Owners of small gardens and terraces want a sun lounger for one person that stays outdoors all season. They lie flat, sit up to read, and move it several times a day to follow the sun, usually alone. It has a backrest that adjusts and it rolls on wheels over lawn and paving. Rain, strong sun and sun cream are normal, and nobody will spend more than an hour a year on its upkeep. It is sold flat-packed and finished by the buyer with hand tools. It sits in the upper middle of the market: looks and long life sell it, but cost is still watched.

The maker is a garden furniture firm with a joinery, a metal shop for sheet, tube and bar, and finishing and upholstery rooms. Its regular suppliers do castings, mouldings, turned parts, textiles, coatings and standard hardware.

| Need | Target or limit |
|---|---|
| Volume | 5,000 a year |
| User | 110 kg |
| Load on any one spot of the seat | 1,100 N |
| Load on the backrest, at every setting | 530 N spread, or 400 N on one spot at mid-height |
| Reserve on these loads | 1.5 before lasting damage |
| Lying surface | at least 1,800 mm long, 300 to 400 mm high |
| Overall | at most 2,300 mm long and 700 mm wide (garden gate) |
| Backrest | flat, and at least 3 raised settings, from 40° or less to 50° or more |
| Force to raise the empty backrest | at most 40 N |
| Lift at the hand when moving it | at most 150 N |
| Pull over a 15 mm paving edge | at most 120 N |
| Mass | at most 23 kg |
| Packing | every part fits a 1,200 x 800 mm pallet |

**Design reasoning**

**What the loads and the pallet decide**

Three load cases matter. Someone kneels on the seat, with 1,100 N on one small spot. Someone perches on its edge, with their weight perhaps 150 mm off the centre line, which puts about 80 % of it, 880 N, on one side of the frame. And someone leans on the raised backrest with 530 N.

The pallet matters as much. A lounger of 2,000 mm must come apart, and no part may exceed 1,200 mm. So I split the frame near the middle, into halves of 1,030 and 946 mm. The surface becomes a 760 mm backrest, a 980 mm seat and a 252 mm foot panel. Seat and foot panel in one would be 1,234 mm, too long for the pallet.

**Frame: six supports, because of the seam**

I take stainless 304 tube for the frame and oiled acacia for everything the body touches. Painted mild steel would be cheaper, but the backrest's support will scrape its paint off, and rust and acacia's tannin stain each other.

The side rails are 50 x 20 mm tube on edge, with a 1.5 mm wall in the foot half. With legs only at the corners they would span 1,936 mm. Then 880 N at mid-span is 426 Nm, or 182 MPa in that wall, and 1.5 times that is past the 205 MPa yield. The seam also lies there: two bolts 50 mm apart in each half would each have to resist 8.5 kN in a 1.5 mm wall. So a middle trestle stands at the seam, two 40 x 20 mm legs joined by a cross member. Each leg carries a 160 mm splice plate that bolts to both rail halves. The longest span falls to 990 mm. The worst place in the foot half is now a screw hole 345 mm from the seam, at about 110 MPa. In the head half the backrest's teeth are cut into the rails, and a 1.5 mm wall would see an estimated 140 MPa beside them; 1.5 times that is just past yield. So the wall there is 2 mm, which is 1.29 times as strong.

The corner legs are 40 mm square and must come off for packing. A channel welded across each corner at 45° takes two M6 bolts into a tapped block in the leg. The block stands 2 mm clear of the channel, so the bolts pull the leg onto both rail ends and not onto the channel. At 4 Nm each bolt gives about 2.7 kN (friction factor 0.25). The pair presses 3.8 kN on each rail end, and with a 25 mm lever the joint opens at about 95 Nm. A sitter who shuffles the lounger sideways puts some 220 N on a foot, at worst 335 mm below the edge on which the joint pivots: 74 Nm.

**Holding up the backrest**

Ratchet fittings at the hinge are the neat alternative. In the lowest setting, though, 530 N plus the panel's own 48 N act 0.31 m from the hinge, a moment of 179 Nm. Each fitting would put 90 Nm through a few screws in a 20 mm board that swells and shrinks outdoors. A prop works on a longer lever, 269 mm, and needs only 666 N, mostly as a push against the wood.

The prop is two bent arms and a crossbar that drops into teeth. I could weld on toothed strips, but the rail's inner wall is already in the right place, so I mill the teeth into it as a window: four notches, 18 mm deep at 65 mm pitch. They hold the panel at about 35, 45, 53 and 60°. The bar climbs the slopes as the panel is raised and falls behind each tooth by its weight. A level tail takes it when the backrest is flat.

Each end of the bar carries 333 N, 59 mm outside its arm: 19.6 Nm. In 12 mm rod that is 116 MPa. In 10 mm rod it would be 200 MPa, with no reserve on annealed steel beside a weld. The bar is 526 mm long, which leaves 3 mm of play to each rail's outer wall so that it falls freely. It reaches 15 mm past the rail's inner face, and still 12 mm when pushed right to one side. At the hinge end of each window a nylon buffer stops the bar, at about 66°.

**Boards**

The panels' side boards are 60 x 20 mm and lie on the rails. A kneeling user loads one slat between rails 496 mm apart: 136 Nm. Acacia breaks at about 75 to 100 MPa, depending on the batch. A 42 x 18 mm slat would see 60 MPa, or 90 with the reserve, which weak batches fail. At 20 mm it sees 49 MPa, or 73 with the reserve. On the raised backrest 14 mm would be enough for 400 N on one spot (36 MPa), and lighter to lift. But someone may put their whole weight on one of its slats when it lies flat, and 14 mm would then see 99 MPa. So its slats are 20 mm too, with 10 mm tenons: 550 N on a 28 mm lever puts 36 MPa in these, or 54 with the reserve, where 8 mm ones would see 57 and 85. But a knee beside the stile puts nearly 1,100 N on one tenon: 68 MPa here and 56 in the seat, or 103 and 83 with the reserve. So both must be thicker. All slats are tenoned and glued, with no screws in the lying surface.

**Wheels**

Small castors are cheaper. But over a 15 mm edge a 50 mm wheel needs a pull of 2.3 times its load, and a 160 mm wheel 0.72 times. I take the large wheel, at the head end, so that the user lifts the free foot end. Each is an acacia disc with a rubber tyre and a bronze bush on its own M8 bolt outside the leg, so the two turn at different speeds in a curve. A lock nut holds 1 mm of end play.

**Making it at 5,000 a year**

This volume suits stock sections and simple tooling. Tube is sawn, milled, drilled in jigs and TIG-welded, which asks for round inside corners in the racks and for sleeves wherever a screw would crush a tube. Splice plates, leg caps and prop clips are stamped. Boards are planed and sawn. Tenons are cut square with disc cutters; mortises are routed and so have round ends. Tyres are compression-moulded, buffers injection-moulded with draft and an even wall, and bushes turned in one set-up. Hinges, plugs, levelling feet, rivet nuts and fasteners are bought, the metal ones in stainless.

**Assembly**

The prop is welded first and laid in before the second head rail is welded on, because its bar is longer than the gap between the rails and would otherwise have to be threaded in aslant through the windows. Buffers and rivet nuts follow. The panels are glued up separately. Then the legs are bolted in, the two halves are bolted to the trestle, and the wheels go on. Seat and foot panel are screwed from below through the rails. Last come the hinge pins, the prop's two clips and the levelling of the middle feet.

**Check against the brief**

- User of 110 kg perched on the edge: met in the foot half while the middle feet bear, 110 MPa, or 165 with the reserve, against 205. In the head half I estimate up to 109 MPa beside the toothed window, or 163 with the reserve, still to be tested.
- Seat, 1,100 N on one spot: missed at the tenons. Mid-slat it is 49 MPa, or 73 with the reserve. The weakest wood, at about 75 MPa, clears that by only 2 MPa, and not when wet, so the slats must be thicker and the 1.5 reserve is still to be tested by batch.
- Backrest, 530 N spread: met as plain weight in the worst notch, 116 MPa, or 174 with the reserve. Pressed square to the panel, 140, or 210: missed, so the bar must be 14 mm. 400 N on one spot: met, 18 MPa in the slat and 108 in the bar.
- Lying surface: met, 2,000 mm long and 355 mm high.
- Overall: met, about 2,050 mm long over the wheels and 599 mm wide over the axle bolts.
- Settings: met, flat and four raised, 35 to 60°.
- Raising the backrest: met, about 26 N (half of a 4.9 kg panel, and part of the prop).
- Lift when moving: met, about 130 N, a little under half the weight.
- Paving edge: met by calculation, 0.72 x 147 N = 106 N. Soft lawn is to be tested.
- Packing: met; the largest part is the 1,030 x 536 mm head half.
- Mass: missed. Some 15 kg of steel and 13 kg of acacia make 28 kg against 23. I keep the thick slats, the stronger head rails and the extra cross boards at the panel seam. Lift, edge pull and raising force stay within limits all the same, but the thicker parts called for here add weight, so all four must be worked out again. Nothing cheap saves 5 kg, so I ask the buyer: may it weigh 28 kg or more, or is a lighter, dearer frame wanted?
- Weather and upkeep: not shown. Sun cream on the oiled boards is to be tried, and oiling their 2.6 m² timed against the hour a year.
- Cost: not costed; to be done before release.

Weak spots remain. A whole person sitting on the raised backrest in its lowest notch begins to bend the bar. A push of 400 N at the backrest's top edge, square to the panel in the lowest setting, acts 0.76 m from the hinge and puts about 205 MPa in the bar, which leaves no reserve. A 14 mm bar would see 146 and 129 MPa. Overtightened corner bolts begin to yield the channel at an estimated 3.3 kN each, so the instructions give the 4 Nm. At a friction factor of 0.2 that already makes 3.3 kN, so the channel must be thicker. Lowering the backrest takes one hand on the panel and one on the prop. If the panel slips, it traps the lower hand, so a strap to the panel's top edge must lift the bar instead. Where its 550 mm of slack goes when the backrest lies flat has to be worked out, and that it clears all four teeth is to be tried. Only the middle feet adjust, so on uneven ground the corners can rock: the foot legs need levelling feet too. Over a hollow a middle foot hangs free and its rail sees about 200 MPa at a screw hole, so rails and splice must be stronger.

**Not yet safe to lower**

The model that follows still has no strap. That holds up its release, and so do the changes named above and the buyer's answer on weight.

design.py (build123d, millimetres) builds the pieces and their assembly, and ends with product, the parts list, where each made piece names the folder of its shop programs. Its other words: bodies: what moves as one, the first standing still; joins: how the copies of a body hold; joints: a tree, each at 0 in the pose drawn; holds_by: the pair that keeps a setting, or hand, or load; stops: copies that meet at the end of a range; followers: pushed along until they touch; rolls: how it runs on the floor; order: each copy with the way it comes from, and how far; show: about six seconds of the product at work; comes_out: pulls right out; along: threaded on before the wire is fixed; prop: only held or worked on; pushed: stays until it is moved on; carries: the load of its use; yearly: how many are made in a year; spec: the ratings, loads, sizes and flows of such a product.

FILE: design.py
from math import acos, asin, atan2, cos, degrees, hypot, tan

from build123d import *


# Frame: y runs from its head end to its foot end
LENGTH, WIDTH, OVERHANG = 2000, 560, 12
FRAME_L, FRAME_W, FRAME_H = LENGTH - 2 * OVERHANG, WIDTH - 2 * OVERHANG, 335
RAIL_W, RAIL_H, LEG, TUBE_R, SEAM_Y = 20, 50, 40, 2.5, 1030
WALL, HEAD_WALL = 1.5, 2  # the second in the head half's side rails, which the racks weaken
RAIL_X, RAIL_Z, INSIDE_X = (FRAME_W - RAIL_W) / 2, FRAME_H - RAIL_H / 2, FRAME_W / 2 - RAIL_W
SEAT_SCREWS_Y = (790, 980, 1085, 1375, 1685, 1785, 1910)

# Fasteners
BOLT, BOLT_HOLE, WASHER_T = 6, 6.6, 1.6  # ISO 7380 M6 on ISO 7089 washers, fitted with thread locker
AXLE, AXLE_HOLE, AXLE_L, AXLE_SHANK = 8, 8.3, 80, 52  # ISO 7380-1 M8 with a plain shank
RIVNUT_D, AXLE_RIVNUT_D, RIVNUT_L, RIVNUT_FLANGE = 9, 11, 11, 1.5  # flat-head rivet nuts M6 and M8
SLEEVE_D, SLEEVE_BORE, SEAT_SLEEVE_D, SLEEVE_PLAY = 12, 7, 8, 0.5  # sleeves keep screws from crushing a tube
SEAT_SLEEVE_L = RAIL_H - WALL + SLEEVE_PLAY
SEAT_HOLE, SEAT_PILOT, SEAT_PILOT_L = 6, 3.4, 16  # for 4.8 screws
SCREW_HOLE, PILOT, CLIP_PILOT_L, HINGE_PILOT_L = 4, 2.5, 16, 24  # for 3.5 screws

# Corners: "AT" runs from the leg's centre along the inward diagonal
BRACE_AT, BRACE_W, PLUG_T, HEAD_LEG_Z = 30, 20, 4, 53
BRACE_T = 4  # a sharp-cornered, laser-welded channel with its back to the leg
CAP_T = 1.5  # lies on the leg's end and is welded all round
BLOCK_L, BLOCK_W, BLOCK_T, WINDOW_L = 40, 25, 12, 41  # tapped block in the leg; it backs the walls beside the rail ends
CORNER_BOLTS = (-13, 13)  # tightened to 4 Nm
DRAW = 2  # the block stands clear of the brace, so that the bolts wedge the leg onto both rail ends
BLOCK_AT = BRACE_AT - DRAW - BLOCK_T
PLUG_H = 14
FIN_BITE = 0.1  # the fins are drawn as fitted; free, they stand 0.7 beyond the tube's bore

# Middle trestle
MID_W, MID_D, MID_LEG_Z, PAD_D, PAD_H = 20, 40, 11, 20, 5
SPLICE_L, SPLICE_T, SPLICE_BOLTS, SPLICE_DROP = 160, 3, (-70, -20, 20, 70), 4
MID_X, MID_Y, MID_Z = INSIDE_X - RIVNUT_FLANGE - SPLICE_T - MID_W / 2, SEAM_Y - MID_D / 2, FRAME_H - MID_W / 2
RIVNUTS_Y, SLEEVE_L = [SEAM_Y + y for y in SPLICE_BOLTS], MID_W - WALL + SLEEVE_PLAY
STUD, STUD_L, STUD_PITCH, STUD_FREE = 8, 30, 1.25, MID_LEG_Z - PLUG_T - PAD_H  # M8

# Wheels
WHEEL_D, DISC_D, WHEEL_W = 160, 154, 22
BEAD_W, BEAD_H = 6, 3
STRETCH = 1.6  # the tyre is drawn as moulded; stretched onto the disc it stands this much further out
BUSH_BORE, BUSH_D, BUSH_TIGHT, BUSH_LEAD, FLANGE_D, FLANGE_T = 8.2, 12, 0.1, 0.8, 16, 2.5  # its knurl rises 0.25 more into the wood
END_PLAY = 1  # set by the axle bolt in its rivet nut, and locked by the nut

# Panels
BOARD_W, BOARD_T, SLAT_W, EASE = 60, 20, 42, 1.5
SLAT_T = 20  # one slat alone may bear a kneeling user, on the flat backrest too
BACK_L, SEAT_L, PANEL_GAP, BACK_ANGLE = 760, 980, 2, 60
BACK_SLATS, SEAT_SLATS, FOOT_SLATS = 11, 15, 2
HINGE_L, HINGE_W, HINGE_X = 80, 34, 148  # stock butt hinge, let down until its knuckle is flush with the boards
LEAF_T, KNUCKLE, HINGE_PIN, HINGE_SCREWS, HINGE_SCREW_Z = 2, 6, 3, (-28, 0, 28), -10
FOOT_L, SPAN = LENGTH - BACK_L - KNUCKLE - SEAT_L - PANEL_GAP, WIDTH - 2 * BOARD_W
TENON, BACK_TENON = (32, 10), (26, 10)  # width and thickness; the second on the backrest's slats
TENON_L, TENON_LEAD, TENON_PLAY, CHEEK, GLUE_ROOM = 28, 2, 0.1, 5, 1
MORTISE_END, MORTISE_R = 3, 3.5  # a mortise's round ends centre the square tenon and take its spare glue

# Rack: a toothed window in each head rail's inner wall; heights run from the rail's middle
RACK_Y, RACK_TOP, TIP_Z, NOTCH_Z, TIP_R, NOTCHES, PITCH = 505, 22, 4, -14, 0.5, 4, 65
RACK_L = 390  # with a level tail, on which the bar lies when the backrest is flat
RACK_R = 2.2  # the cutter leaves round inside corners
SLOPE = atan2(TIP_Z - NOTCH_Z, PITCH)
WEDGE = tan(SLOPE) + 1 / cos(SLOPE)  # how high a round of radius 1 lies in a notch
BUFFER_Y, FLOOR_Z, CLEAR_Z = RACK_Y - 35, HEAD_WALL - RAIL_H / 2, (RACK_TOP + TIP_Z) / 2
BUFFER_L, BUFFER_W, BUFFER_H, BUFFER_WALL = 48, 15, 45, 2.5  # inside the rail; the bar rides up its flat face
BOSS_AT, BOSS_D, BOSS_H, BOSS_PILOT, BOSS_PILOT_L, BUFFER_HOLE = BUFFER_L / 2, 9.6, 18, 3.8, 16, 5.3  # for a 4.8 screw from below

# Prop
ROD = 12
ARM_X, ARM_R, PIVOT_AT = 190, 34, 285  # the arms' bends centre the prop between its clips
BAR_PLAY = 3  # at each end, so that the bar drops freely in a frame that is welded narrow
BAR_L = FRAME_W - 2 * (HEAD_WALL + BAR_PLAY)  # the rails' outer walls keep both ends in their racks
CLIP_W, CLIP_L, CLIP_T, CLIP_R, CLIP_SCREWS, PIVOT_PLAY = 20, 50, 1.5, 8, (-17, 17), 0.8
CLIP_X, PIVOT_R, PIVOT_L = (SPAN + CLIP_W) / 2, (ROD + PIVOT_PLAY) / 2, SPAN / 2 + CLIP_W + 3 - ARM_X

# A panel's frame lies on its top face at the hinged edge, with y running away from the hinge
PIN = Vector(0, BACK_L - OVERHANG + KNUCKLE / 2, FRAME_H + BOARD_T - KNUCKLE / 2)
SEAT = Pos(PIN) * Pos(0, KNUCKLE / 2, KNUCKLE / 2)
FOOT = SEAT * Pos(0, SEAT_L + PANEL_GAP)
BACK = Pos(PIN) * Rot(X=-BACK_ANGLE) * Rot(Z=180) * Pos(0, KNUCKLE / 2, KNUCKLE / 2)
PIVOT = (BACK * Pos(0, PIVOT_AT, -BOARD_T - PIVOT_R)).position
BAR = Vector(0, RACK_Y - PITCH + ROD / 2, RAIL_Z + NOTCH_Z + ROD / 2 * WEDGE)
PROP_L, PROP_ANGLE = (PIVOT - BAR).length, degrees(atan2(PIVOT.Z - BAR.Z, PIVOT.Y - BAR.Y))
SIDES = LEFT, RIGHT = -1, 1
UP, DOWN = (Align.CENTER, Align.CENTER, Align.MIN), (Align.CENTER, Align.CENTER, Align.MAX)


def slat_centres(length, count):
    gap = (length - 2 * BOARD_W - count * SLAT_W) / (count + 1)
    return [BOARD_W + gap + SLAT_W / 2 + k * (SLAT_W + gap) for k in range(count)]


BACK_SLATS_Y, SEAT_SLATS_Y, FOOT_SLATS_Y = map(slat_centres, (BACK_L, SEAT_L, FOOT_L), (BACK_SLATS, SEAT_SLATS, FOOT_SLATS))
PINNED_Y = BACK_SLATS_Y[3]  # the lower clip screws pass through this slat's tenons
CLIP_PILOTS = [(CLIP_X, PIVOT_AT + y) for y in CLIP_SCREWS]
SEAT_PILOTS = [(RAIL_X, y - SEAT.position.Y) for y in SEAT_SCREWS_Y if y < FOOT.position.Y]
FOOT_PILOTS = [(RAIL_X, y - FOOT.position.Y) for y in SEAT_SCREWS_Y if y > FOOT.position.Y]
SLAT_PILOTS = [(side * CLIP_X, PIVOT_AT + CLIP_SCREWS[0] - PINNED_Y) for side in SIDES]
HINGE_PILOTS = [side * HINGE_X + x for side in SIDES for x in HINGE_SCREWS]


def tube(plane, w, h, start, end, wall=WALL):
    with BuildPart() as stock:
        with BuildSketch(plane.offset(start)):
            RectangleRounded(w, h, TUBE_R)
            RectangleRounded(w - 2 * wall, h - 2 * wall, TUBE_R - wall, mode=Mode.SUBTRACT)
        extrude(amount=end - start)
    return stock.part


def side_rail(side, start, end, wall=WALL):
    with BuildPart() as rail:
        add(tube(Plane.ZX, RAIL_H, RAIL_W, start, end, wall))
        with Locations([(0, y) for y in SEAT_SCREWS_Y if start < y < end]):
            Hole(SEAT_HOLE / 2)
            Cylinder((SEAT_SLEEVE_D + SLEEVE_PLAY) / 2, RAIL_H, align=DOWN, mode=Mode.SUBTRACT)
        with Locations([Pos(0, y, -SPLICE_DROP) * Rot(Y=-90 * side) for y in RIVNUTS_Y if start < y < end]):
            Cylinder(RIVNUT_D / 2, RAIL_W, align=UP, mode=Mode.SUBTRACT)
    return rail.part


def make_head_rail(side):
    steps = [RACK_Y - k * PITCH for k in range(NOTCHES + 2)]
    teeth = [(y, z) for y in steps for z in (NOTCH_Z, TIP_Z)][1:-1]
    with BuildPart() as rail:
        add(side_rail(side, LEG, SEAM_Y, HEAD_WALL))
        with BuildSketch(Plane.YZ) as rack:
            Polygon((RACK_Y, RACK_TOP), (RACK_Y - RACK_L, RACK_TOP), (RACK_Y - RACK_L, NOTCH_Z), *reversed(teeth), align=None)
            fillet(rack.vertices().group_by(Axis.Y)[1].sort_by(Axis.X)[:-1], TIP_R)
            notches, *_, top = rack.vertices().group_by(Axis.Y)
            fillet(notches + top + rack.vertices().group_by(Axis.X)[-1], RACK_R)
        extrude(amount=-side * RAIL_W, mode=Mode.SUBTRACT)
        with Locations((0, BUFFER_Y + BOSS_AT)):
            Cylinder(BUFFER_HOLE / 2, RAIL_H, align=DOWN, mode=Mode.SUBTRACT)
    return rail.part


def make_foot_rail(side):
    return side_rail(side, SEAM_Y, FRAME_L - LEG)


def make_cross_rail():
    return tube(Plane.YZ, RAIL_W, RAIL_H, LEG - FRAME_W / 2, FRAME_W / 2 - LEG)


def make_corner_brace():
    with BuildPart() as brace:
        with BuildSketch(Plane.XZ), Locations((0, BRACE_W / 2)):
            Trapezoid(2 * (BRACE_AT + BRACE_W), BRACE_W, 45, rotation=180)
        extrude(amount=RAIL_H / 2, both=True)
        with Locations((0, 0, BRACE_T)):
            Box(2 * (BRACE_AT + BRACE_W), RAIL_H - 2 * BRACE_T, BRACE_W, align=UP, mode=Mode.SUBTRACT)
        with Locations([(0, y) for y in CORNER_BOLTS]):
            Hole(BOLT_HOLE / 2)
    return brace.part


def corner_leg(bottom):
    with BuildPart() as leg:
        add(tube(Plane.XY, LEG, LEG, bottom - RAIL_Z, RAIL_H / 2 - CAP_T))
        with Locations(Rot(Z=45) * Pos(BLOCK_AT + LEG / 2, 0)):  # seat of the tapped block
            Box(LEG, LEG, WINDOW_L, mode=Mode.SUBTRACT)
    return leg.part


def make_foot_leg():
    return corner_leg(PLUG_T)


def make_head_leg(side):
    with BuildPart() as leg:
        add(corner_leg(HEAD_LEG_Z))
        with Locations(Pos(Z=WHEEL_D / 2 - RAIL_Z) * (Rot(Y=90) if side == LEFT else Rot(X=-90))):
            Hole(AXLE_HOLE / 2)
            Cylinder(AXLE_RIVNUT_D / 2, LEG, align=UP, mode=Mode.SUBTRACT)
    return leg.part


def make_tapped_block():
    with BuildPart() as block:
        Box(BLOCK_L, BLOCK_W, BLOCK_T, align=UP)
        with Locations([(x, 0) for x in CORNER_BOLTS]):
            Hole(BOLT / 2)
    return block.part


def make_leg_cap():
    with BuildPart() as cap:
        with BuildSketch():
            RectangleRounded(LEG, LEG, TUBE_R)
        extrude(amount=CAP_T)
    return cap.part


def ring(bore, outside, high):
    with BuildPart() as body:
        Cylinder(outside / 2, high, align=UP)
        Hole(bore / 2)
    return body.part


def flanged(bore, outside, length, flange, flange_t):
    with BuildPart() as body:
        Cylinder(flange / 2, flange_t, align=UP)
        Cylinder(outside / 2, length, align=DOWN)
        Hole(bore / 2)
    return body.part


def make_sleeve():
    return ring(SLEEVE_BORE, SLEEVE_D, SLEEVE_L)


def make_seat_sleeve():
    return ring(SEAT_HOLE, SEAT_SLEEVE_D, SEAT_SLEEVE_L)


def make_middle_leg():
    with BuildPart() as leg:
        add(tube(Plane.XY, MID_D, MID_W, MID_LEG_Z - MID_Z, MID_W))
        split(bisect_by=Plane((0, 0, 0), z_dir=(0, 1, -1)))  # mitre
        with Locations(Pos(0, -MID_W / 2, RAIL_Z - SPLICE_DROP - MID_Z) * Rot(X=90)):
            CounterBoreHole(BOLT_HOLE / 2, (SLEEVE_D + SLEEVE_PLAY) / 2, MID_W / 2)
    return leg.part


def make_cross_member():
    with BuildPart() as member:
        add(tube(Plane.YZ, MID_W, MID_D, -INSIDE_X, INSIDE_X))
        for side in SIDES:
            split(bisect_by=Plane((side * MID_X, 0, 0), z_dir=(-side, 1, 0)))
    return member.part


def make_splice_plate():
    with BuildPart() as plate:
        with BuildSketch():
            RectangleRounded(RAIL_H, SPLICE_L, SPLICE_T)
            with Locations([(SPLICE_DROP, y) for y in SPLICE_BOLTS]):
                Circle(BOLT_HOLE / 2, mode=Mode.SUBTRACT)
        extrude(amount=SPLICE_T)
    return plate.part


def make_buffer():
    middle = (BUFFER_L / 2, FLOOR_Z + BUFFER_H / 2)
    with BuildPart() as buffer:
        with BuildSketch(Plane.YZ), Locations(middle):
            Rectangle(BUFFER_L, BUFFER_H)
        extrude(amount=BUFFER_W / 2, taper=1)
        with BuildSketch(Plane.YZ.offset(BUFFER_WALL / 2)), Locations(middle):  # cored out on both sides of a web
            RectangleRounded(BUFFER_L - 2 * BUFFER_WALL, BUFFER_H - 2 * BUFFER_WALL, 1.2)
        extrude(amount=BUFFER_W / 2, taper=-1, mode=Mode.SUBTRACT)
        fillet(buffer.faces().filter_by(Axis.X).sort_by(Axis.X)[1].edges(), 0.8)
        mirror(about=Plane.YZ)
        with Locations((0, BOSS_AT, FLOOR_Z)):
            Cylinder(BOSS_D / 2, BOSS_H, align=UP)
            Cylinder(BOSS_PILOT / 2, BOSS_PILOT_L, align=UP, mode=Mode.SUBTRACT)
    return buffer.part


def make_wheel_disc():
    with BuildPart() as disc:
        Cylinder(DISC_D / 2, WHEEL_W)
        Hole(BUSH_D / 2)
        with BuildSketch(Plane.XZ), Locations((DISC_D / 2, 0)):  # groove for the tyre's bead
            Rectangle(2 * BEAD_H, BEAD_W)
        revolve(mode=Mode.SUBTRACT)
    return disc.part


def make_wheel_bush():
    with BuildPart() as bush:
        add(flanged(BUSH_BORE, BUSH_D + BUSH_TIGHT, WHEEL_W, FLANGE_D, FLANGE_T))
        chamfer(bush.faces().sort_by(Axis.Z)[0].outer_wire().edges(), BUSH_LEAD)
    return bush.part


def make_tyre():
    bore = DISC_D / 2 - STRETCH
    with BuildPart() as tyre:
        with BuildSketch(Plane.XZ) as section, Locations((bore, 0)):
            Rectangle(WHEEL_D / 2 - bore, WHEEL_W, align=(Align.MIN, Align.CENTER))
            chamfer(section.vertices().group_by(Axis.X)[0], STRETCH)
            fillet(section.vertices().group_by(Axis.X)[-1], 1)
            RectangleRounded(2 * BEAD_H, BEAD_W, 1)
        revolve()
    return tyre.part


def tenoned(w, t, tenon):
    wide, thick = tenon
    with BuildPart() as board:
        with BuildSketch(Plane.YZ), Locations((0, -t / 2)):
            RectangleRounded(w, t, EASE)
        extrude(amount=SPAN / 2, both=True)
        with Locations((0, 0, -CHEEK - thick / 2)):
            Box(SPAN + 2 * TENON_L, wide, thick - TENON_PLAY)
        ends = board.edges().group_by(Axis.X)
        chamfer(ends[0] + ends[-1], TENON_LEAD)
    return board.part


def make_slat():
    return tenoned(SLAT_W, SLAT_T, TENON)


def make_back_slat():
    return tenoned(SLAT_W, SLAT_T, BACK_TENON)


def make_pinned_slat():
    with BuildPart() as slat:
        add(make_back_slat())
        with Locations(SLAT_PILOTS):
            Hole(PILOT / 2)
    return slat.part


def make_end_rail():
    return tenoned(BOARD_W, BOARD_T, TENON)


def make_hinge_rail():
    with BuildPart() as rail:
        add(make_end_rail())
        with Locations([Pos(x, -BOARD_W / 2, HINGE_SCREW_Z) * Rot(X=90) for x in HINGE_PILOTS]):
            Hole(PILOT / 2, HINGE_PILOT_L)
    return rail.part


def stile(side, length, slats, tenon, pilots, pilot, depth):
    with BuildPart() as board:
        with BuildSketch(Plane.XZ), Locations((side * (SPAN + BOARD_W) / 2, -BOARD_T / 2)):
            RectangleRounded(BOARD_W, BOARD_T, EASE)
        extrude(amount=-length)
        for places, (wide, thick) in ((slats, tenon), ((BOARD_W / 2, length - BOARD_W / 2), TENON)):
            with BuildSketch(Plane.YZ.offset(side * SPAN / 2)), Locations([(y, -CHEEK - thick / 2) for y in places]):
                RectangleRounded(wide + 2 * MORTISE_END, thick, MORTISE_R)
            extrude(amount=side * (TENON_L + GLUE_ROOM), mode=Mode.SUBTRACT)
        with Locations([Pos(side * x, y, -BOARD_T) * Rot(X=180) for x, y in pilots]):
            Hole(pilot / 2, depth)
    return board.part


def make_back_stile(side):
    return stile(-side, BACK_L, BACK_SLATS_Y, BACK_TENON, CLIP_PILOTS, PILOT, CLIP_PILOT_L)


def make_seat_stile(side):
    return stile(side, SEAT_L, SEAT_SLATS_Y, TENON, SEAT_PILOTS, SEAT_PILOT, SEAT_PILOT_L)


def make_foot_stile(side):
    return stile(side, FOOT_L, FOOT_SLATS_Y, TENON, FOOT_PILOTS, SEAT_PILOT, SEAT_PILOT_L)


def make_prop_arm():
    with BuildPart() as arm:
        with BuildLine():
            FilletPolyline((PIVOT_L, 0), (0, 0), (0, ROD / 2 - PROP_L), radius=ARM_R)
        with BuildSketch(Plane.YZ.offset(PIVOT_L)):
            Circle(ROD / 2)
        sweep()
    return arm.part


def make_prop_bar():
    with BuildPart() as bar:
        Cylinder(ROD / 2, BAR_L, rotation=(0, 90, 0))
    return bar.part


def make_saddle_clip():
    with BuildPart() as clip:
        with BuildSketch(Plane.XZ) as section:
            SlotCenterToCenter(2 * PIVOT_R, 2 * (PIVOT_R + CLIP_T), rotation=90)
            Rectangle(CLIP_L, 2 * CLIP_T)
            SlotCenterToCenter(2 * PIVOT_R, 2 * PIVOT_R, rotation=90, mode=Mode.SUBTRACT)
            split(bisect_by=Plane.ZX)
            for level, radius in ((1, CLIP_T), (0, 2 * CLIP_T)):
                fillet(section.vertices().group_by(Axis.Y)[level].sort_by(Axis.X)[1:3], radius)
        extrude(amount=CLIP_W / 2, both=True)
        ends = clip.edges().filter_by(Axis.Z).group_by(Axis.X)
        fillet(ends[0] + ends[-1], CLIP_R)
        with Locations([(x, 0) for x in CLIP_SCREWS]):
            Hole(SCREW_HOLE / 2)
    return clip.part


# Bought parts
def make_plug(w, d, hole):
    with BuildPart() as plug:
        with BuildSketch():
            RectangleRounded(w, d, TUBE_R)
        extrude(amount=-PLUG_T)
        Box(w - 7, d - 7, PLUG_H, align=UP)
        with BuildSketch(*[Plane.XY.offset(PLUG_H - 4 * k) for k in range(3)]):  # fins
            RectangleRounded(w - 2 * (WALL - FIN_BITE), d - 2 * (WALL - FIN_BITE), TUBE_R)
        extrude(amount=-1)
        Hole(hole / 2)
    return plug.part


def make_levelling_foot():
    with BuildPart() as foot:
        Cylinder(PAD_D / 2, PAD_H, align=UP)
        fillet(foot.edges().filter_by(GeomType.CIRCLE), 1)
        Cylinder(STUD / 2, PAD_H + STUD_L, align=UP)
    return foot.part


def make_hinge_leaf(knuckles, bore):
    with BuildPart() as leaf:
        with Locations((0, -LEAF_T / 2, -KNUCKLE / 2)):
            Box(HINGE_L, LEAF_T, HINGE_W / 2, align=DOWN)
        for k in range(5):
            with Locations(Pos((k - 2) * HINGE_L / 5, -KNUCKLE / 2, -KNUCKLE / 2) * Rot(Y=90)):
                if k in knuckles:
                    Cylinder(KNUCKLE / 2, HINGE_L / 5 - 0.2)
                    Hole(bore / 2)
                else:
                    Cylinder(KNUCKLE / 2 + 0.2, HINGE_L / 5 + 0.2, mode=Mode.SUBTRACT)
        with Locations([Pos(x, -LEAF_T, HINGE_SCREW_Z) * Rot(X=90) for x in HINGE_SCREWS]):
            CounterSinkHole(SCREW_HOLE / 2, 3.5, counter_sink_angle=90)
    return leaf.part


def make_hinge_pin():
    with BuildPart() as pin:
        Cylinder(HINGE_PIN / 2, HINGE_L, align=DOWN)
        chamfer(pin.edges().sort_by(Axis.Z)[0], 0.8)
        Cylinder(2.5, 2, align=UP)
    return pin.part


def make_bolt(d, length, key):
    head, high = 1.75 * d, 0.55 * d
    with BuildPart() as bolt:
        with BuildSketch(Plane.XZ):
            with BuildLine():
                side = Polyline((0.4 * d, high), (0, high), (0, 0), (head / 2, 0), (head / 2, 0.15 * high))
                RadiusArc(side @ 0, side @ 1, d)
            make_face()
        revolve()
        Cylinder(d / 2, length, align=DOWN)
        with BuildSketch(Plane.XY.offset(high)):
            RegularPolygon(key / 2, 6, major_radius=False)
        extrude(amount=-0.35 * d, mode=Mode.SUBTRACT)
    return bolt.part


def make_screw(d, length, countersunk=False):
    head = [(d / 2, -d / 2), (d, 0)] if countersunk else [(d / 2, 0), (0.95 * d, 0), (0.95 * d, 0.8 * d)]
    top = head[-1][1]
    with BuildPart() as screw:
        with BuildSketch(Plane.XZ) as profile:
            Polygon((0, -length), (d / 2, d - length), *head, (0, top), align=None)
            if not countersunk:
                fillet(profile.vertices().group_by(Axis.Y)[-1].sort_by(Axis.X)[-1], 0.4 * d)
        revolve()
        with Locations((0, 0, top)), PolarLocations(0, 2, angular_range=180):
            Box(d, d / 5, 0.4 * d, align=DOWN, mode=Mode.SUBTRACT)
    return screw.part

def make_lock_nut():
    with BuildPart() as nut:
        with BuildSketch():
            RegularPolygon(6.5, 6, major_radius=False)
        extrude(amount=6.8)
        Cylinder(6.1, 9.2, align=UP)
        fillet(nut.edges().sort_by(Axis.Z)[-1], 1.2)
        Hole(AXLE / 2)
    return nut.part


def on_splice(side, y, proud=0):
    """On a rail's inner face at the splice bolts' height, with z pointing inward."""
    return Pos(side * (INSIDE_X - proud), y, RAIL_Z - SPLICE_DROP) * Rot(Z=90 + 90 * side) * Rot(Y=90)


ENDS = [(LEFT, LEG / 2), (RIGHT, LEG / 2), (RIGHT, FRAME_L - LEG / 2), (LEFT, FRAME_L - LEG / 2)]
CORNERS = [Pos(side * (FRAME_W - LEG) / 2, y, RAIL_Z) * Rot(Z=90 * k) for k, (side, y) in enumerate(ENDS)]
DIAGONALS = [corner * Rot(Z=45) * Rot(Y=90) for corner in CORNERS]
MIDDLES = [Pos(side * MID_X, MID_Y) * Rot(Z=-90 * side) for side in SIDES]

AXLES = [Pos(side * FRAME_W / 2, LEG / 2, WHEEL_D / 2) * Rot(Y=90 * side) for side in SIDES]
WHEELS = [place * Pos(Z=END_PLAY / 2 + FLANGE_T + WHEEL_W / 2) for place in AXLES]
HUB_L = END_PLAY + FLANGE_T + WHEEL_W
CLIPS = [BACK * Pos(-side * CLIP_X, PIVOT_AT, -BOARD_T) * Rot(X=180) * Rot(Z=90) for side in SIDES]
SHORT_BOLTS = [place * Pos(x, 0, BRACE_AT + BRACE_T) for place in DIAGONALS for x in CORNER_BOLTS]
SHORT_BOLTS += [on_splice(side, y, RIVNUT_FLANGE + SPLICE_T) for y in RIVNUTS_Y if y != MID_Y for side in SIDES]
LONG_BOLTS = [on_splice(side, MID_Y, RIVNUT_FLANGE + SPLICE_T + WALL + SLEEVE_L) for side in SIDES]
SEAT_SCREWS = [Pos(side * RAIL_X, y, FRAME_H - (HEAD_WALL if y < SEAM_Y else WALL) - SEAT_SLEEVE_L)
               for side in SIDES for y in SEAT_SCREWS_Y]
BUFFERS = [Pos(side * RAIL_X, BUFFER_Y, RAIL_Z) for side in SIDES]

if __name__ == "__main__":
    cross_rail, brace, foot_leg, middle_leg = make_cross_rail(), make_corner_brace(), make_foot_leg(), make_middle_leg()
    block, cap, sleeve, splice, buffer = make_tapped_block(), make_leg_cap(), make_sleeve(), make_splice_plate(), make_buffer()
    slat, back_slat, end_rail, hinge_rail = make_slat(), make_back_slat(), make_end_rail(), make_hinge_rail()
    disc, tyre, bush = make_wheel_disc(), make_tyre(), make_wheel_bush()
    arm, clip, seat_sleeve = make_prop_arm(), make_saddle_clip(), make_seat_sleeve()
    leg_plug, middle_plug, foot = make_plug(LEG, LEG, hole=4), make_plug(MID_D, MID_W, hole=STUD), make_levelling_foot()
    rivet_nut = flanged(BOLT, RIVNUT_D, RIVNUT_L, 13, RIVNUT_FLANGE)  # threaded throughout, and without its set collar
    axle_rivet_nut = flanged(AXLE, AXLE_RIVNUT_D, RIVNUT_L, 16, RIVNUT_FLANGE)  # likewise
    seat_leaf, back_leaf, pin = make_hinge_leaf((0, 2, 4), HINGE_PIN), make_hinge_leaf((1, 3), HINGE_PIN + 0.15), make_hinge_pin()
    short_bolt, long_bolt, axle_bolt = make_bolt(BOLT, 20, key=4), make_bolt(BOLT, 40, key=4), make_bolt(AXLE, AXLE_L, key=5)
    washer, axle_washer, lock_nut = ring(6.4, 12, WASHER_T), ring(8.4, 16, WASHER_T), make_lock_nut()
    seat_screw, buffer_screw = make_screw(4.8, 65), make_screw(4.8, 16)
    clip_screw, hinge_screw = make_screw(3.5, 16), make_screw(3.5, 25, countersunk=True)
    assembly = Compound(children=[
        Pos(-RAIL_X, 0, RAIL_Z) * make_head_rail(LEFT),  # Head rail left-1
        Pos(RAIL_X, 0, RAIL_Z) * make_head_rail(RIGHT),  # Head rail right-1
        Pos(-RAIL_X, 0, RAIL_Z) * make_foot_rail(LEFT),  # Foot rail left-1
        Pos(RAIL_X, 0, RAIL_Z) * make_foot_rail(RIGHT),  # Foot rail right-1
        *[Pos(0, y, RAIL_Z) * cross_rail for y in (RAIL_W / 2, FRAME_L - RAIL_W / 2)],  # Cross rail
        *[place * Pos(Z=BRACE_AT) * Rot(Z=90) * brace for place in DIAGONALS],  # Corner brace
        CORNERS[0] * make_head_leg(LEFT),  # Head leg left-1
        CORNERS[1] * make_head_leg(RIGHT),  # Head leg right-1
        *[corner * foot_leg for corner in CORNERS[2:]],  # Foot leg
        *[place * Pos(Z=BLOCK_AT) * block for place in DIAGONALS],  # Tapped block
        *[corner * Pos(Z=RAIL_H / 2 - CAP_T) * cap for corner in CORNERS],  # Leg cap
        *[corner * Pos(Z=HEAD_LEG_Z - RAIL_Z) * leg_plug for corner in CORNERS[:2]],  # Leg plug
        *[corner * Pos(Z=PLUG_T - RAIL_Z) * leg_plug for corner in CORNERS[2:]],  # Leg plug
        *[place * Pos(Z=MID_Z) * middle_leg for place in MIDDLES],  # Middle leg
        Pos(0, MID_Y, MID_Z) * Rot(X=90) * make_cross_member(),  # Cross member-1
        *[on_splice(side, SEAM_Y, RIVNUT_FLANGE) * Pos(-SPLICE_DROP, 0) * splice for side in SIDES],  # Splice plate
        *[place * Pos(Z=MID_LEG_Z) * middle_plug for place in MIDDLES],  # Middle plug
        *[place * foot for place in MIDDLES],  # Levelling foot
        *[on_splice(side, y) * rivet_nut for y in RIVNUTS_Y for side in SIDES],  # Rivet nut
        *[place * Pos(Z=-SLEEVE_L) * sleeve for place in LONG_BOLTS],  # Sleeve
        *[place * washer for place in SHORT_BOLTS + LONG_BOLTS],  # Washer
        *[place * Pos(Z=WASHER_T) * long_bolt for place in LONG_BOLTS],  # Long bolt
        *[place * Pos(Z=WASHER_T) * short_bolt for place in SHORT_BOLTS],  # Short bolt
        *[place * buffer for place in BUFFERS],  # Buffer
        *[place * Pos(0, BOSS_AT, -RAIL_H / 2) * Rot(X=180) * buffer_screw for place in BUFFERS],  # Buffer screw
        *[place * disc for place in WHEELS],  # Wheel disc
        *[place * tyre for place in WHEELS],  # Tyre
        *[place * Rot(X=180) * Pos(Z=WHEEL_W / 2) * bush for place in WHEELS],  # Wheel bush
        *[place * Pos(Z=-LEG) * Rot(X=180) * axle_rivet_nut for place in AXLES],  # Axle rivet nut
        *[place * Pos(Z=HUB_L) * axle_washer for place in AXLES],  # Axle washer
        *[place * Pos(Z=HUB_L + WASHER_T) * axle_bolt for place in AXLES],  # Axle bolt
        *[place * Pos(Z=-LEG - RIVNUT_FLANGE) * Rot(X=180) * lock_nut for place in AXLES],  # Lock nut
        SEAT * make_seat_stile(LEFT),  # Seat stile left-1
        SEAT * make_seat_stile(RIGHT),  # Seat stile right-1
        FOOT * make_foot_stile(LEFT),  # Foot stile left-1
        FOOT * make_foot_stile(RIGHT),  # Foot stile right-1
        BACK * make_back_stile(LEFT),  # Back stile left-1
        BACK * make_back_stile(RIGHT),  # Back stile right-1
        *[panel * Pos(0, BOARD_W / 2) * hinge_rail for panel in (SEAT, BACK)],  # Hinge rail
        SEAT * Pos(0, SEAT_L - BOARD_W / 2) * end_rail,  # End rail-1
        BACK * Pos(0, BACK_L - BOARD_W / 2) * end_rail,  # End rail-2
        *[FOOT * Pos(0, y) * end_rail for y in (BOARD_W / 2, FOOT_L - BOARD_W / 2)],  # End rail
        *[SEAT * Pos(0, y) * slat for y in SEAT_SLATS_Y],  # Slat
        *[FOOT * Pos(0, y) * slat for y in FOOT_SLATS_Y],  # Slat
        *[BACK * Pos(0, y) * back_slat for y in BACK_SLATS_Y if y != PINNED_Y],  # Back slat
        BACK * Pos(0, PINNED_Y) * make_pinned_slat(),  # Pinned slat-1
        *[SEAT * Pos(side * HINGE_X, 0) * seat_leaf for side in SIDES],  # Hinge seat leaf
        *[BACK * Pos(-side * HINGE_X, 0) * back_leaf for side in SIDES],  # Hinge back leaf
        *[Pos(PIN) * Rot(Y=90 * side) * Pos(Z=HINGE_X + HINGE_L / 2) * pin for side in SIDES],  # Hinge pin
        *[panel * Pos(x, -LEAF_T, HINGE_SCREW_Z) * Rot(X=90) * hinge_screw for panel in (SEAT, BACK) for x in HINGE_PILOTS],  # Hinge screw
        *[Pos(PIVOT) * Rot(X=PROP_ANGLE) * Pos(side * ARM_X, 0) * Rot(Y=90 - 90 * side) * arm for side in SIDES],  # Prop arm
        Pos(BAR) * make_prop_bar(),  # Prop bar-1
        *[place * clip for place in CLIPS],  # Saddle clip
        *[place * Pos(x, 0, CLIP_T) * clip_screw for place in CLIPS for x in CLIP_SCREWS],  # Clip screw
        *[place * seat_sleeve for place in SEAT_SCREWS],  # Seat sleeve
        *[place * Rot(X=180) * seat_screw for place in SEAT_SCREWS],  # Seat screw
    ])


def copies(piece, first, last, step=1):
    return [f"{piece}-{k}" for k in range(first, last + 1, step)]


def put(names, way, travel=60):
    return {"put": [names] if isinstance(names, str) else names, "from": way, "travel": travel}


def group(name, first, *steps):
    return {"group": name, "steps": [{"put": [first]}, *steps]}


def thread(d, pitch, start, end, male=False):
    return {"threads": [{"male": male, "d": d, "pitch": pitch, "from": [0, 0, start], "to": [0, 0, end]}]}


def bolt_leg(k):
    way = INWARD[k - 1]
    return put(f"@leg {k}", -way), *[put(copies(piece, 2 * k - 1, 2 * k), way) for piece in ("Washer", "Short bolt")]


def pose(y, z):
    """The angles of backrest and prop that bring the bar to (y, z)."""
    arm, reach = PIVOT - PIN, hypot(PIN.Y - y, PIN.Z - z)
    spread = acos((arm.length**2 + reach**2 - PROP_L**2) / (2 * arm.length * reach))
    turn = degrees(spread - atan2(PIN.Z - z, PIN.Y - y) - atan2(arm.Z, -arm.Y))
    pivot = PIN + arm.rotate(Axis.X, -turn)
    return {"recline": turn, "prop": PROP_ANGLE - turn - degrees(atan2(pivot.Z - z, pivot.Y - y))}


def folded(z):
    """Likewise with the backrest flat."""
    return {"recline": -BACK_ANGLE, "prop": PROP_ANGLE + BACK_ANGLE - degrees(asin((FRAME_H - PIVOT_R - z) / PROP_L))}


OVERRUN = BUFFER_Y - ROD / 2 - BAR.Y  # how far the bar is drawn up a slope before it slides back into its notch
NOTCH = [pose(BAR.Y - k * PITCH, BAR.Z) for k in range(NOTCHES)]  # the backrest at 60, 53, 45 and 35 degrees
TIP = [pose(BAR.Y - k * PITCH - ROD / 2, RAIL_Z + TIP_Z + ROD / 2 + 1) for k in range(NOTCHES)]
PAST = [pose(BAR.Y - k * PITCH + OVERRUN, BAR.Z + OVERRUN * tan(SLOPE)) for k in range(NOTCHES)]
CLEAR, RAMP = pose(BAR.Y, RAIL_Z + CLEAR_Z), pose(BAR.Y - NOTCHES * PITCH, BAR.Z)
TOP = pose(BUFFER_Y - ROD / 2, RAIL_Z + RACK_TOP - ROD / 2)  # 66 degrees: the bar meets buffer and window, above the teeth
FLAT, FOLDED, TUCKED = folded(RAIL_Z + NOTCH_Z + ROD / 2), folded(RAIL_Z + CLEAR_Z), folded(RAIL_Z + RACK_TOP - ROD / 2)

X, Y, Z = Axis.X.direction, Axis.Y.direction, Axis.Z.direction
BACK_UP, BACK_REAR, INWARD = Plane(BACK).y_dir, -Plane(BACK).z_dir, [Plane(place).z_dir for place in DIAGONALS]
LEGS = ["Head leg left-1", "Head leg right-1", "Foot leg-1", "Foot leg-2"]
HEAD_RAILS, FOOT_RAILS = ["Head rail left-1", "Head rail right-1"], ["Foot rail left-1", "Foot rail right-1"]
SEAT_BOARDS = ["Hinge rail-1", "End rail-1", *copies("Slat", 1, SEAT_SLATS)]
FOOT_BOARDS = [*copies("End rail", 3, 4), *copies("Slat", SEAT_SLATS + 1, SEAT_SLATS + FOOT_SLATS)]
BACK_BOARDS = ["Hinge rail-2", "End rail-2", "Pinned slat-1", *copies("Back slat", 1, BACK_SLATS - 1)]
STEEL = {"material": "stainless steel 304", "finish": "stainless steel"}
NYLON = {"material": "PA6", "finish": "black plastic"}
MADE = [
    (STEEL, ["Head rail left", "Head rail right", "Foot rail left", "Foot rail right", "Cross rail", "Corner brace", "Head leg left",
             "Head leg right", "Foot leg", "Tapped block", "Leg cap", "Sleeve", "Middle leg", "Cross member", "Splice plate",
             "Seat sleeve", "Prop arm", "Prop bar", "Saddle clip"]),
    ({"material": "acacia", "finish": "acacia"}, ["Seat stile left", "Seat stile right", "Foot stile left", "Foot stile right",
                                                  "Back stile left", "Back stile right", "Hinge rail", "End rail", "Slat",
                                                  "Back slat", "Pinned slat", "Wheel disc"]),
    ({"material": "rubber EPDM", "finish": "black rubber"}, ["Tyre"]),
    ({"material": "phosphor bronze", "finish": "bronze"}, ["Wheel bush"]),
    (NYLON, ["Buffer"]),
]
HARDWARE = {"Washer": "ISO7089 M6", "Long bolt": "ISO7380 M6x40", "Short bolt": "ISO7380 M6x20",
            "Axle washer": "ISO7089 M8", "Lock nut": "ISO7040 M8", "Buffer screw": "TAPPING 4.8x16",
            "Hinge screw": "WOOD 3.5x25", "Clip screw": "TAPPING 3.5x16", "Seat screw": "TAPPING 4.8x65",
            **dict.fromkeys(("Hinge seat leaf", "Hinge back leaf", "Hinge pin"), "butt hinge 80 x 34 with drive-in pin")}

product = {
    "name": "Wheeled sun lounger",
    "yearly": 5000,
    "pieces": {
        **{name: {"folder": name.lower().replace(" ", "_"), **stuff} for stuff, names in MADE for name in names},
        **{name: {"bought": standard, **STEEL} for name, standard in HARDWARE.items()},
        "Leg plug": {"bought": "ribbed tube plug 40 x 40 with weep hole", "material": "LDPE", "finish": "black plastic", "grams": 12},
        "Middle plug": {"bought": "ribbed tube insert 40 x 20 with M8 thread", **NYLON, **thread(STUD, STUD_PITCH, -PLUG_T, PLUG_H)},
        "Levelling foot": {"bought": "levelling foot M8 x 30, plastic pad 20", **STEEL, "finish": "black plastic", "grams": 14,
                           **thread(STUD, STUD_PITCH, PAD_H, PAD_H + STUD_L, male=True)},  # only its stud is steel
        "Rivet nut": {"bought": "knurled flat-head rivet nut M6", **STEEL, **thread(BOLT, 1, RIVNUT_FLANGE, -RIVNUT_L)},
        "Axle rivet nut": {"bought": "knurled flat-head rivet nut M8", **STEEL, **thread(AXLE, 1.25, RIVNUT_FLANGE, -RIVNUT_L)},
        "Axle bolt": {"bought": "button-head bolt M8 x 80, A2-70, part-threaded", **STEEL, **thread(AXLE, 1.25, -AXLE_SHANK, -AXLE_L, male=True)},
    },
    "bodies": {
        "frame": [],
        "back": ["Back stile left-1", "Back stile right-1", *BACK_BOARDS, *copies("Hinge back leaf", 1, 2),
                 *copies("Hinge screw", 7, 12), *copies("Saddle clip", 1, 2), *copies("Clip screw", 1, 4)],
        "prop": ["Prop bar-1", *copies("Prop arm", 1, 2)],
        **{f"wheel {k}": [f"Wheel disc-{k}", f"Tyre-{k}", f"Wheel bush-{k}"] for k in (1, 2)},
        **{f"foot {k}": [f"Levelling foot-{k}"] for k in (1, 2)},
    },
    "joins": [  # all welds are TIG, ground flush where they show; the glue is waterproof
        *[[f"Corner brace-{k}", rail, "weld"] for k, rail in enumerate(HEAD_RAILS + FOOT_RAILS[::-1], 1)],
        *[[f"Rivet nut-{k}", rail, "crimp"] for k, rail in enumerate(2 * HEAD_RAILS + 2 * FOOT_RAILS, 1)],
        *[[f"Axle rivet nut-{k}", leg, "crimp"] for k, leg in enumerate(LEGS[:2], 1)],
        *[join for k, leg in enumerate(LEGS, 1) for join in (
            [f"Corner brace-{k}", f"Cross rail-{(k + 1) // 2}", "weld"], [f"Tapped block-{k}", leg, "weld"],
            [f"Leg cap-{k}", leg, "weld"], [f"Leg plug-{k}", leg, "press"])],
        *[join for k in (1, 2) for join in (
            [f"Middle leg-{k}", "Cross member-1", "weld"], [f"Splice plate-{k}", f"Middle leg-{k}", "weld"],
            [f"Middle plug-{k}", f"Middle leg-{k}", "press"], [f"Prop arm-{k}", "Prop bar-1", "weld"],
            [f"Tyre-{k}", f"Wheel disc-{k}", "press"], [f"Wheel bush-{k}", f"Wheel disc-{k}", "press"])],
        *[[board, f"Seat stile {side}-1", "glue"] for board in SEAT_BOARDS for side in ("left", "right")],
        *[[board, f"Foot stile {side}-1", "glue"] for board in FOOT_BOARDS for side in ("left", "right")],
        *[[board, f"Back stile {side}-1", "glue"] for board in BACK_BOARDS for side in ("left", "right")],
    ],
    "joints": [
        {"name": "recline", "type": "hinge", "on": "frame", "moves": "back", "at": PIN, "axis": -X,
         "range": [-BACK_ANGLE, TOP["recline"]], "holds_by": ["Prop bar-1", "Head rail right-1"]},
        {"name": "prop", "type": "hinge", "on": "back", "moves": "prop", "at": PIVOT, "axis": -X,
         "range": [TOP["prop"], TUCKED["prop"]], "holds_by": "hand"},
        *[{"name": f"wheel {k}", "type": "hinge", "on": "frame", "moves": f"wheel {k}", "at": place.position, "axis": X}
          for k, place in enumerate(WHEELS, 1)],
        *[{"name": f"level {k}", "type": "screw", "on": "frame", "moves": f"foot {k}", "at": place.position, "axis": -Z,
           "pitch": STUD_PITCH, "range": [-360 * STUD_FREE / STUD_PITCH, 360 * STUD_L / STUD_PITCH], "comes_out": True}
          for k, place in enumerate(MIDDLES, 1)],
    ],
    # the rack's window moves the prop as the backrest turns; on the way down a hand lifts the bar over the teeth
    "followers": [{"joint": "prop", "between": ["Prop bar-1", "Head rail right-1"], "pushed": True}],
    "stops": [{"joint": "recline", "at": -BACK_ANGLE, "between": ["Back stile right-1", "Head rail right-1"]},
              {"joint": "recline", "at": TOP["recline"], "between": ["Prop bar-1", "Buffer-2"]}],
    "rolls": {"along": Y, "wheels": [["wheel 1", "Tyre-1"], ["wheel 2", "Tyre-2"]]},  # in use its foot end is lifted
    "order": [
        group("prop", "Prop bar-1", put(copies("Prop arm", 1, 2), PIVOT - BAR)),
        *[group(f"leg {k}", leg, put(f"Tapped block-{k}", INWARD[k - 1]), put(f"Leg cap-{k}", Z), put(f"Leg plug-{k}", -Z))
          for k, leg in enumerate(LEGS, 1)],
        group("foot half", "Cross rail-2", put(copies("Corner brace", 3, 4), -Y), put(FOOT_RAILS[0], -X), put(FOOT_RAILS[1], X),
              put(copies("Rivet nut", 5, 8, 2), X), put(copies("Rivet nut", 6, 8, 2), -X), *bolt_leg(3), *bolt_leg(4)),
        group("trestle", "Cross member-1", put(copies("Middle leg", 1, 2), -Z), put("Splice plate-1", -X), put("Splice plate-2", X),
              put(copies("Middle plug", 1, 2), -Z), put(copies("Levelling foot", 1, 2), -Z)),
        *[group(f"wheel {k}", f"Wheel disc-{k}", put(f"Wheel bush-{k}", way), put(f"Tyre-{k}", -way)) for k, way in ((1, X), (2, -X))],
        group("seat", "Seat stile left-1", put(SEAT_BOARDS, X), put("Seat stile right-1", X),
              put(copies("Hinge seat leaf", 1, 2), -Y), put(copies("Hinge screw", 1, 6), -Y)),
        group("foot panel", "Foot stile left-1", put(FOOT_BOARDS, X), put("Foot stile right-1", X)),
        group("back", "Back stile left-1", put(BACK_BOARDS, X), put("Back stile right-1", X),
              put(copies("Hinge back leaf", 1, 2), -BACK_UP), put(copies("Hinge screw", 7, 12), -BACK_UP)),
        # the prop is laid in before the second head rail is welded; unclipped and skewed, it can be exchanged through the windows
        {"put": ["Cross rail-1"]}, put(copies("Corner brace", 1, 2), Y), put(HEAD_RAILS[0], -X), put("@prop", X), put(HEAD_RAILS[1], X),
        put(copies("Buffer", 1, 2), Y, SEAM_Y), put(copies("Buffer screw", 1, 2), -Z),
        put(copies("Rivet nut", 1, 4, 2), X), put(copies("Rivet nut", 2, 4, 2), -X),
        *bolt_leg(1), *bolt_leg(2), put("@trestle", -Z), put("@foot half", Y, SPLICE_L),
        *[step for k, way in ((1, X), (2, -X)) for step in (
            put(f"Sleeve-{k}", way), put(copies("Washer", 8 + k, 16, 2), way), put([f"Long bolt-{k}", *copies("Short bolt", 8 + k, 14, 2)], way),
            put(f"Axle rivet nut-{k}", way), put(f"@wheel {k}", -way), put(f"Axle washer-{k}", -way),
            put(f"Axle bolt-{k}", -way, 100), put(f"Lock nut-{k}", way))],
        put("@seat", Z), put("@foot panel", Z), put(copies("Seat sleeve", 1, 14), -Z), put(copies("Seat screw", 1, 14), -Z, 80),
        put("@back", Z, 100), put("Hinge pin-1", -X, 200), put("Hinge pin-2", X, 200),
        put(copies("Saddle clip", 1, 2), BACK_REAR), put(copies("Clip screw", 1, 4), BACK_REAR),
    ],
    "show": [
        {"move": PAST[0], "seconds": 0.4}, {"move": TOP, "seconds": 0.3}, {"move": CLEAR, "seconds": 0.2}, {"move": FOLDED, "seconds": 1.3},
        *[{"move": move, "seconds": 0.25}
          for move in (FLAT, RAMP, TIP[3], PAST[3], NOTCH[3], TIP[2], PAST[2], NOTCH[2], TIP[1], PAST[1], NOTCH[1])],
        {"move": {"roll": 250}, "seconds": 1.4},
    ],
    "carries": [{"on": copies("Slat", 2, 7), "newtons": 1100}, {"on": copies("Back slat", 3, 7), "newtons": 530}],  # a user of 110 kg
    "spec": {"size": [2050, 600, None], "grams": 23000,
             "loads": [{"on": "Slat-9", "newtons": 1100, "way": -Z}, {"on": "Back slat-5", "newtons": 400, "way": BACK_REAR}]},
}
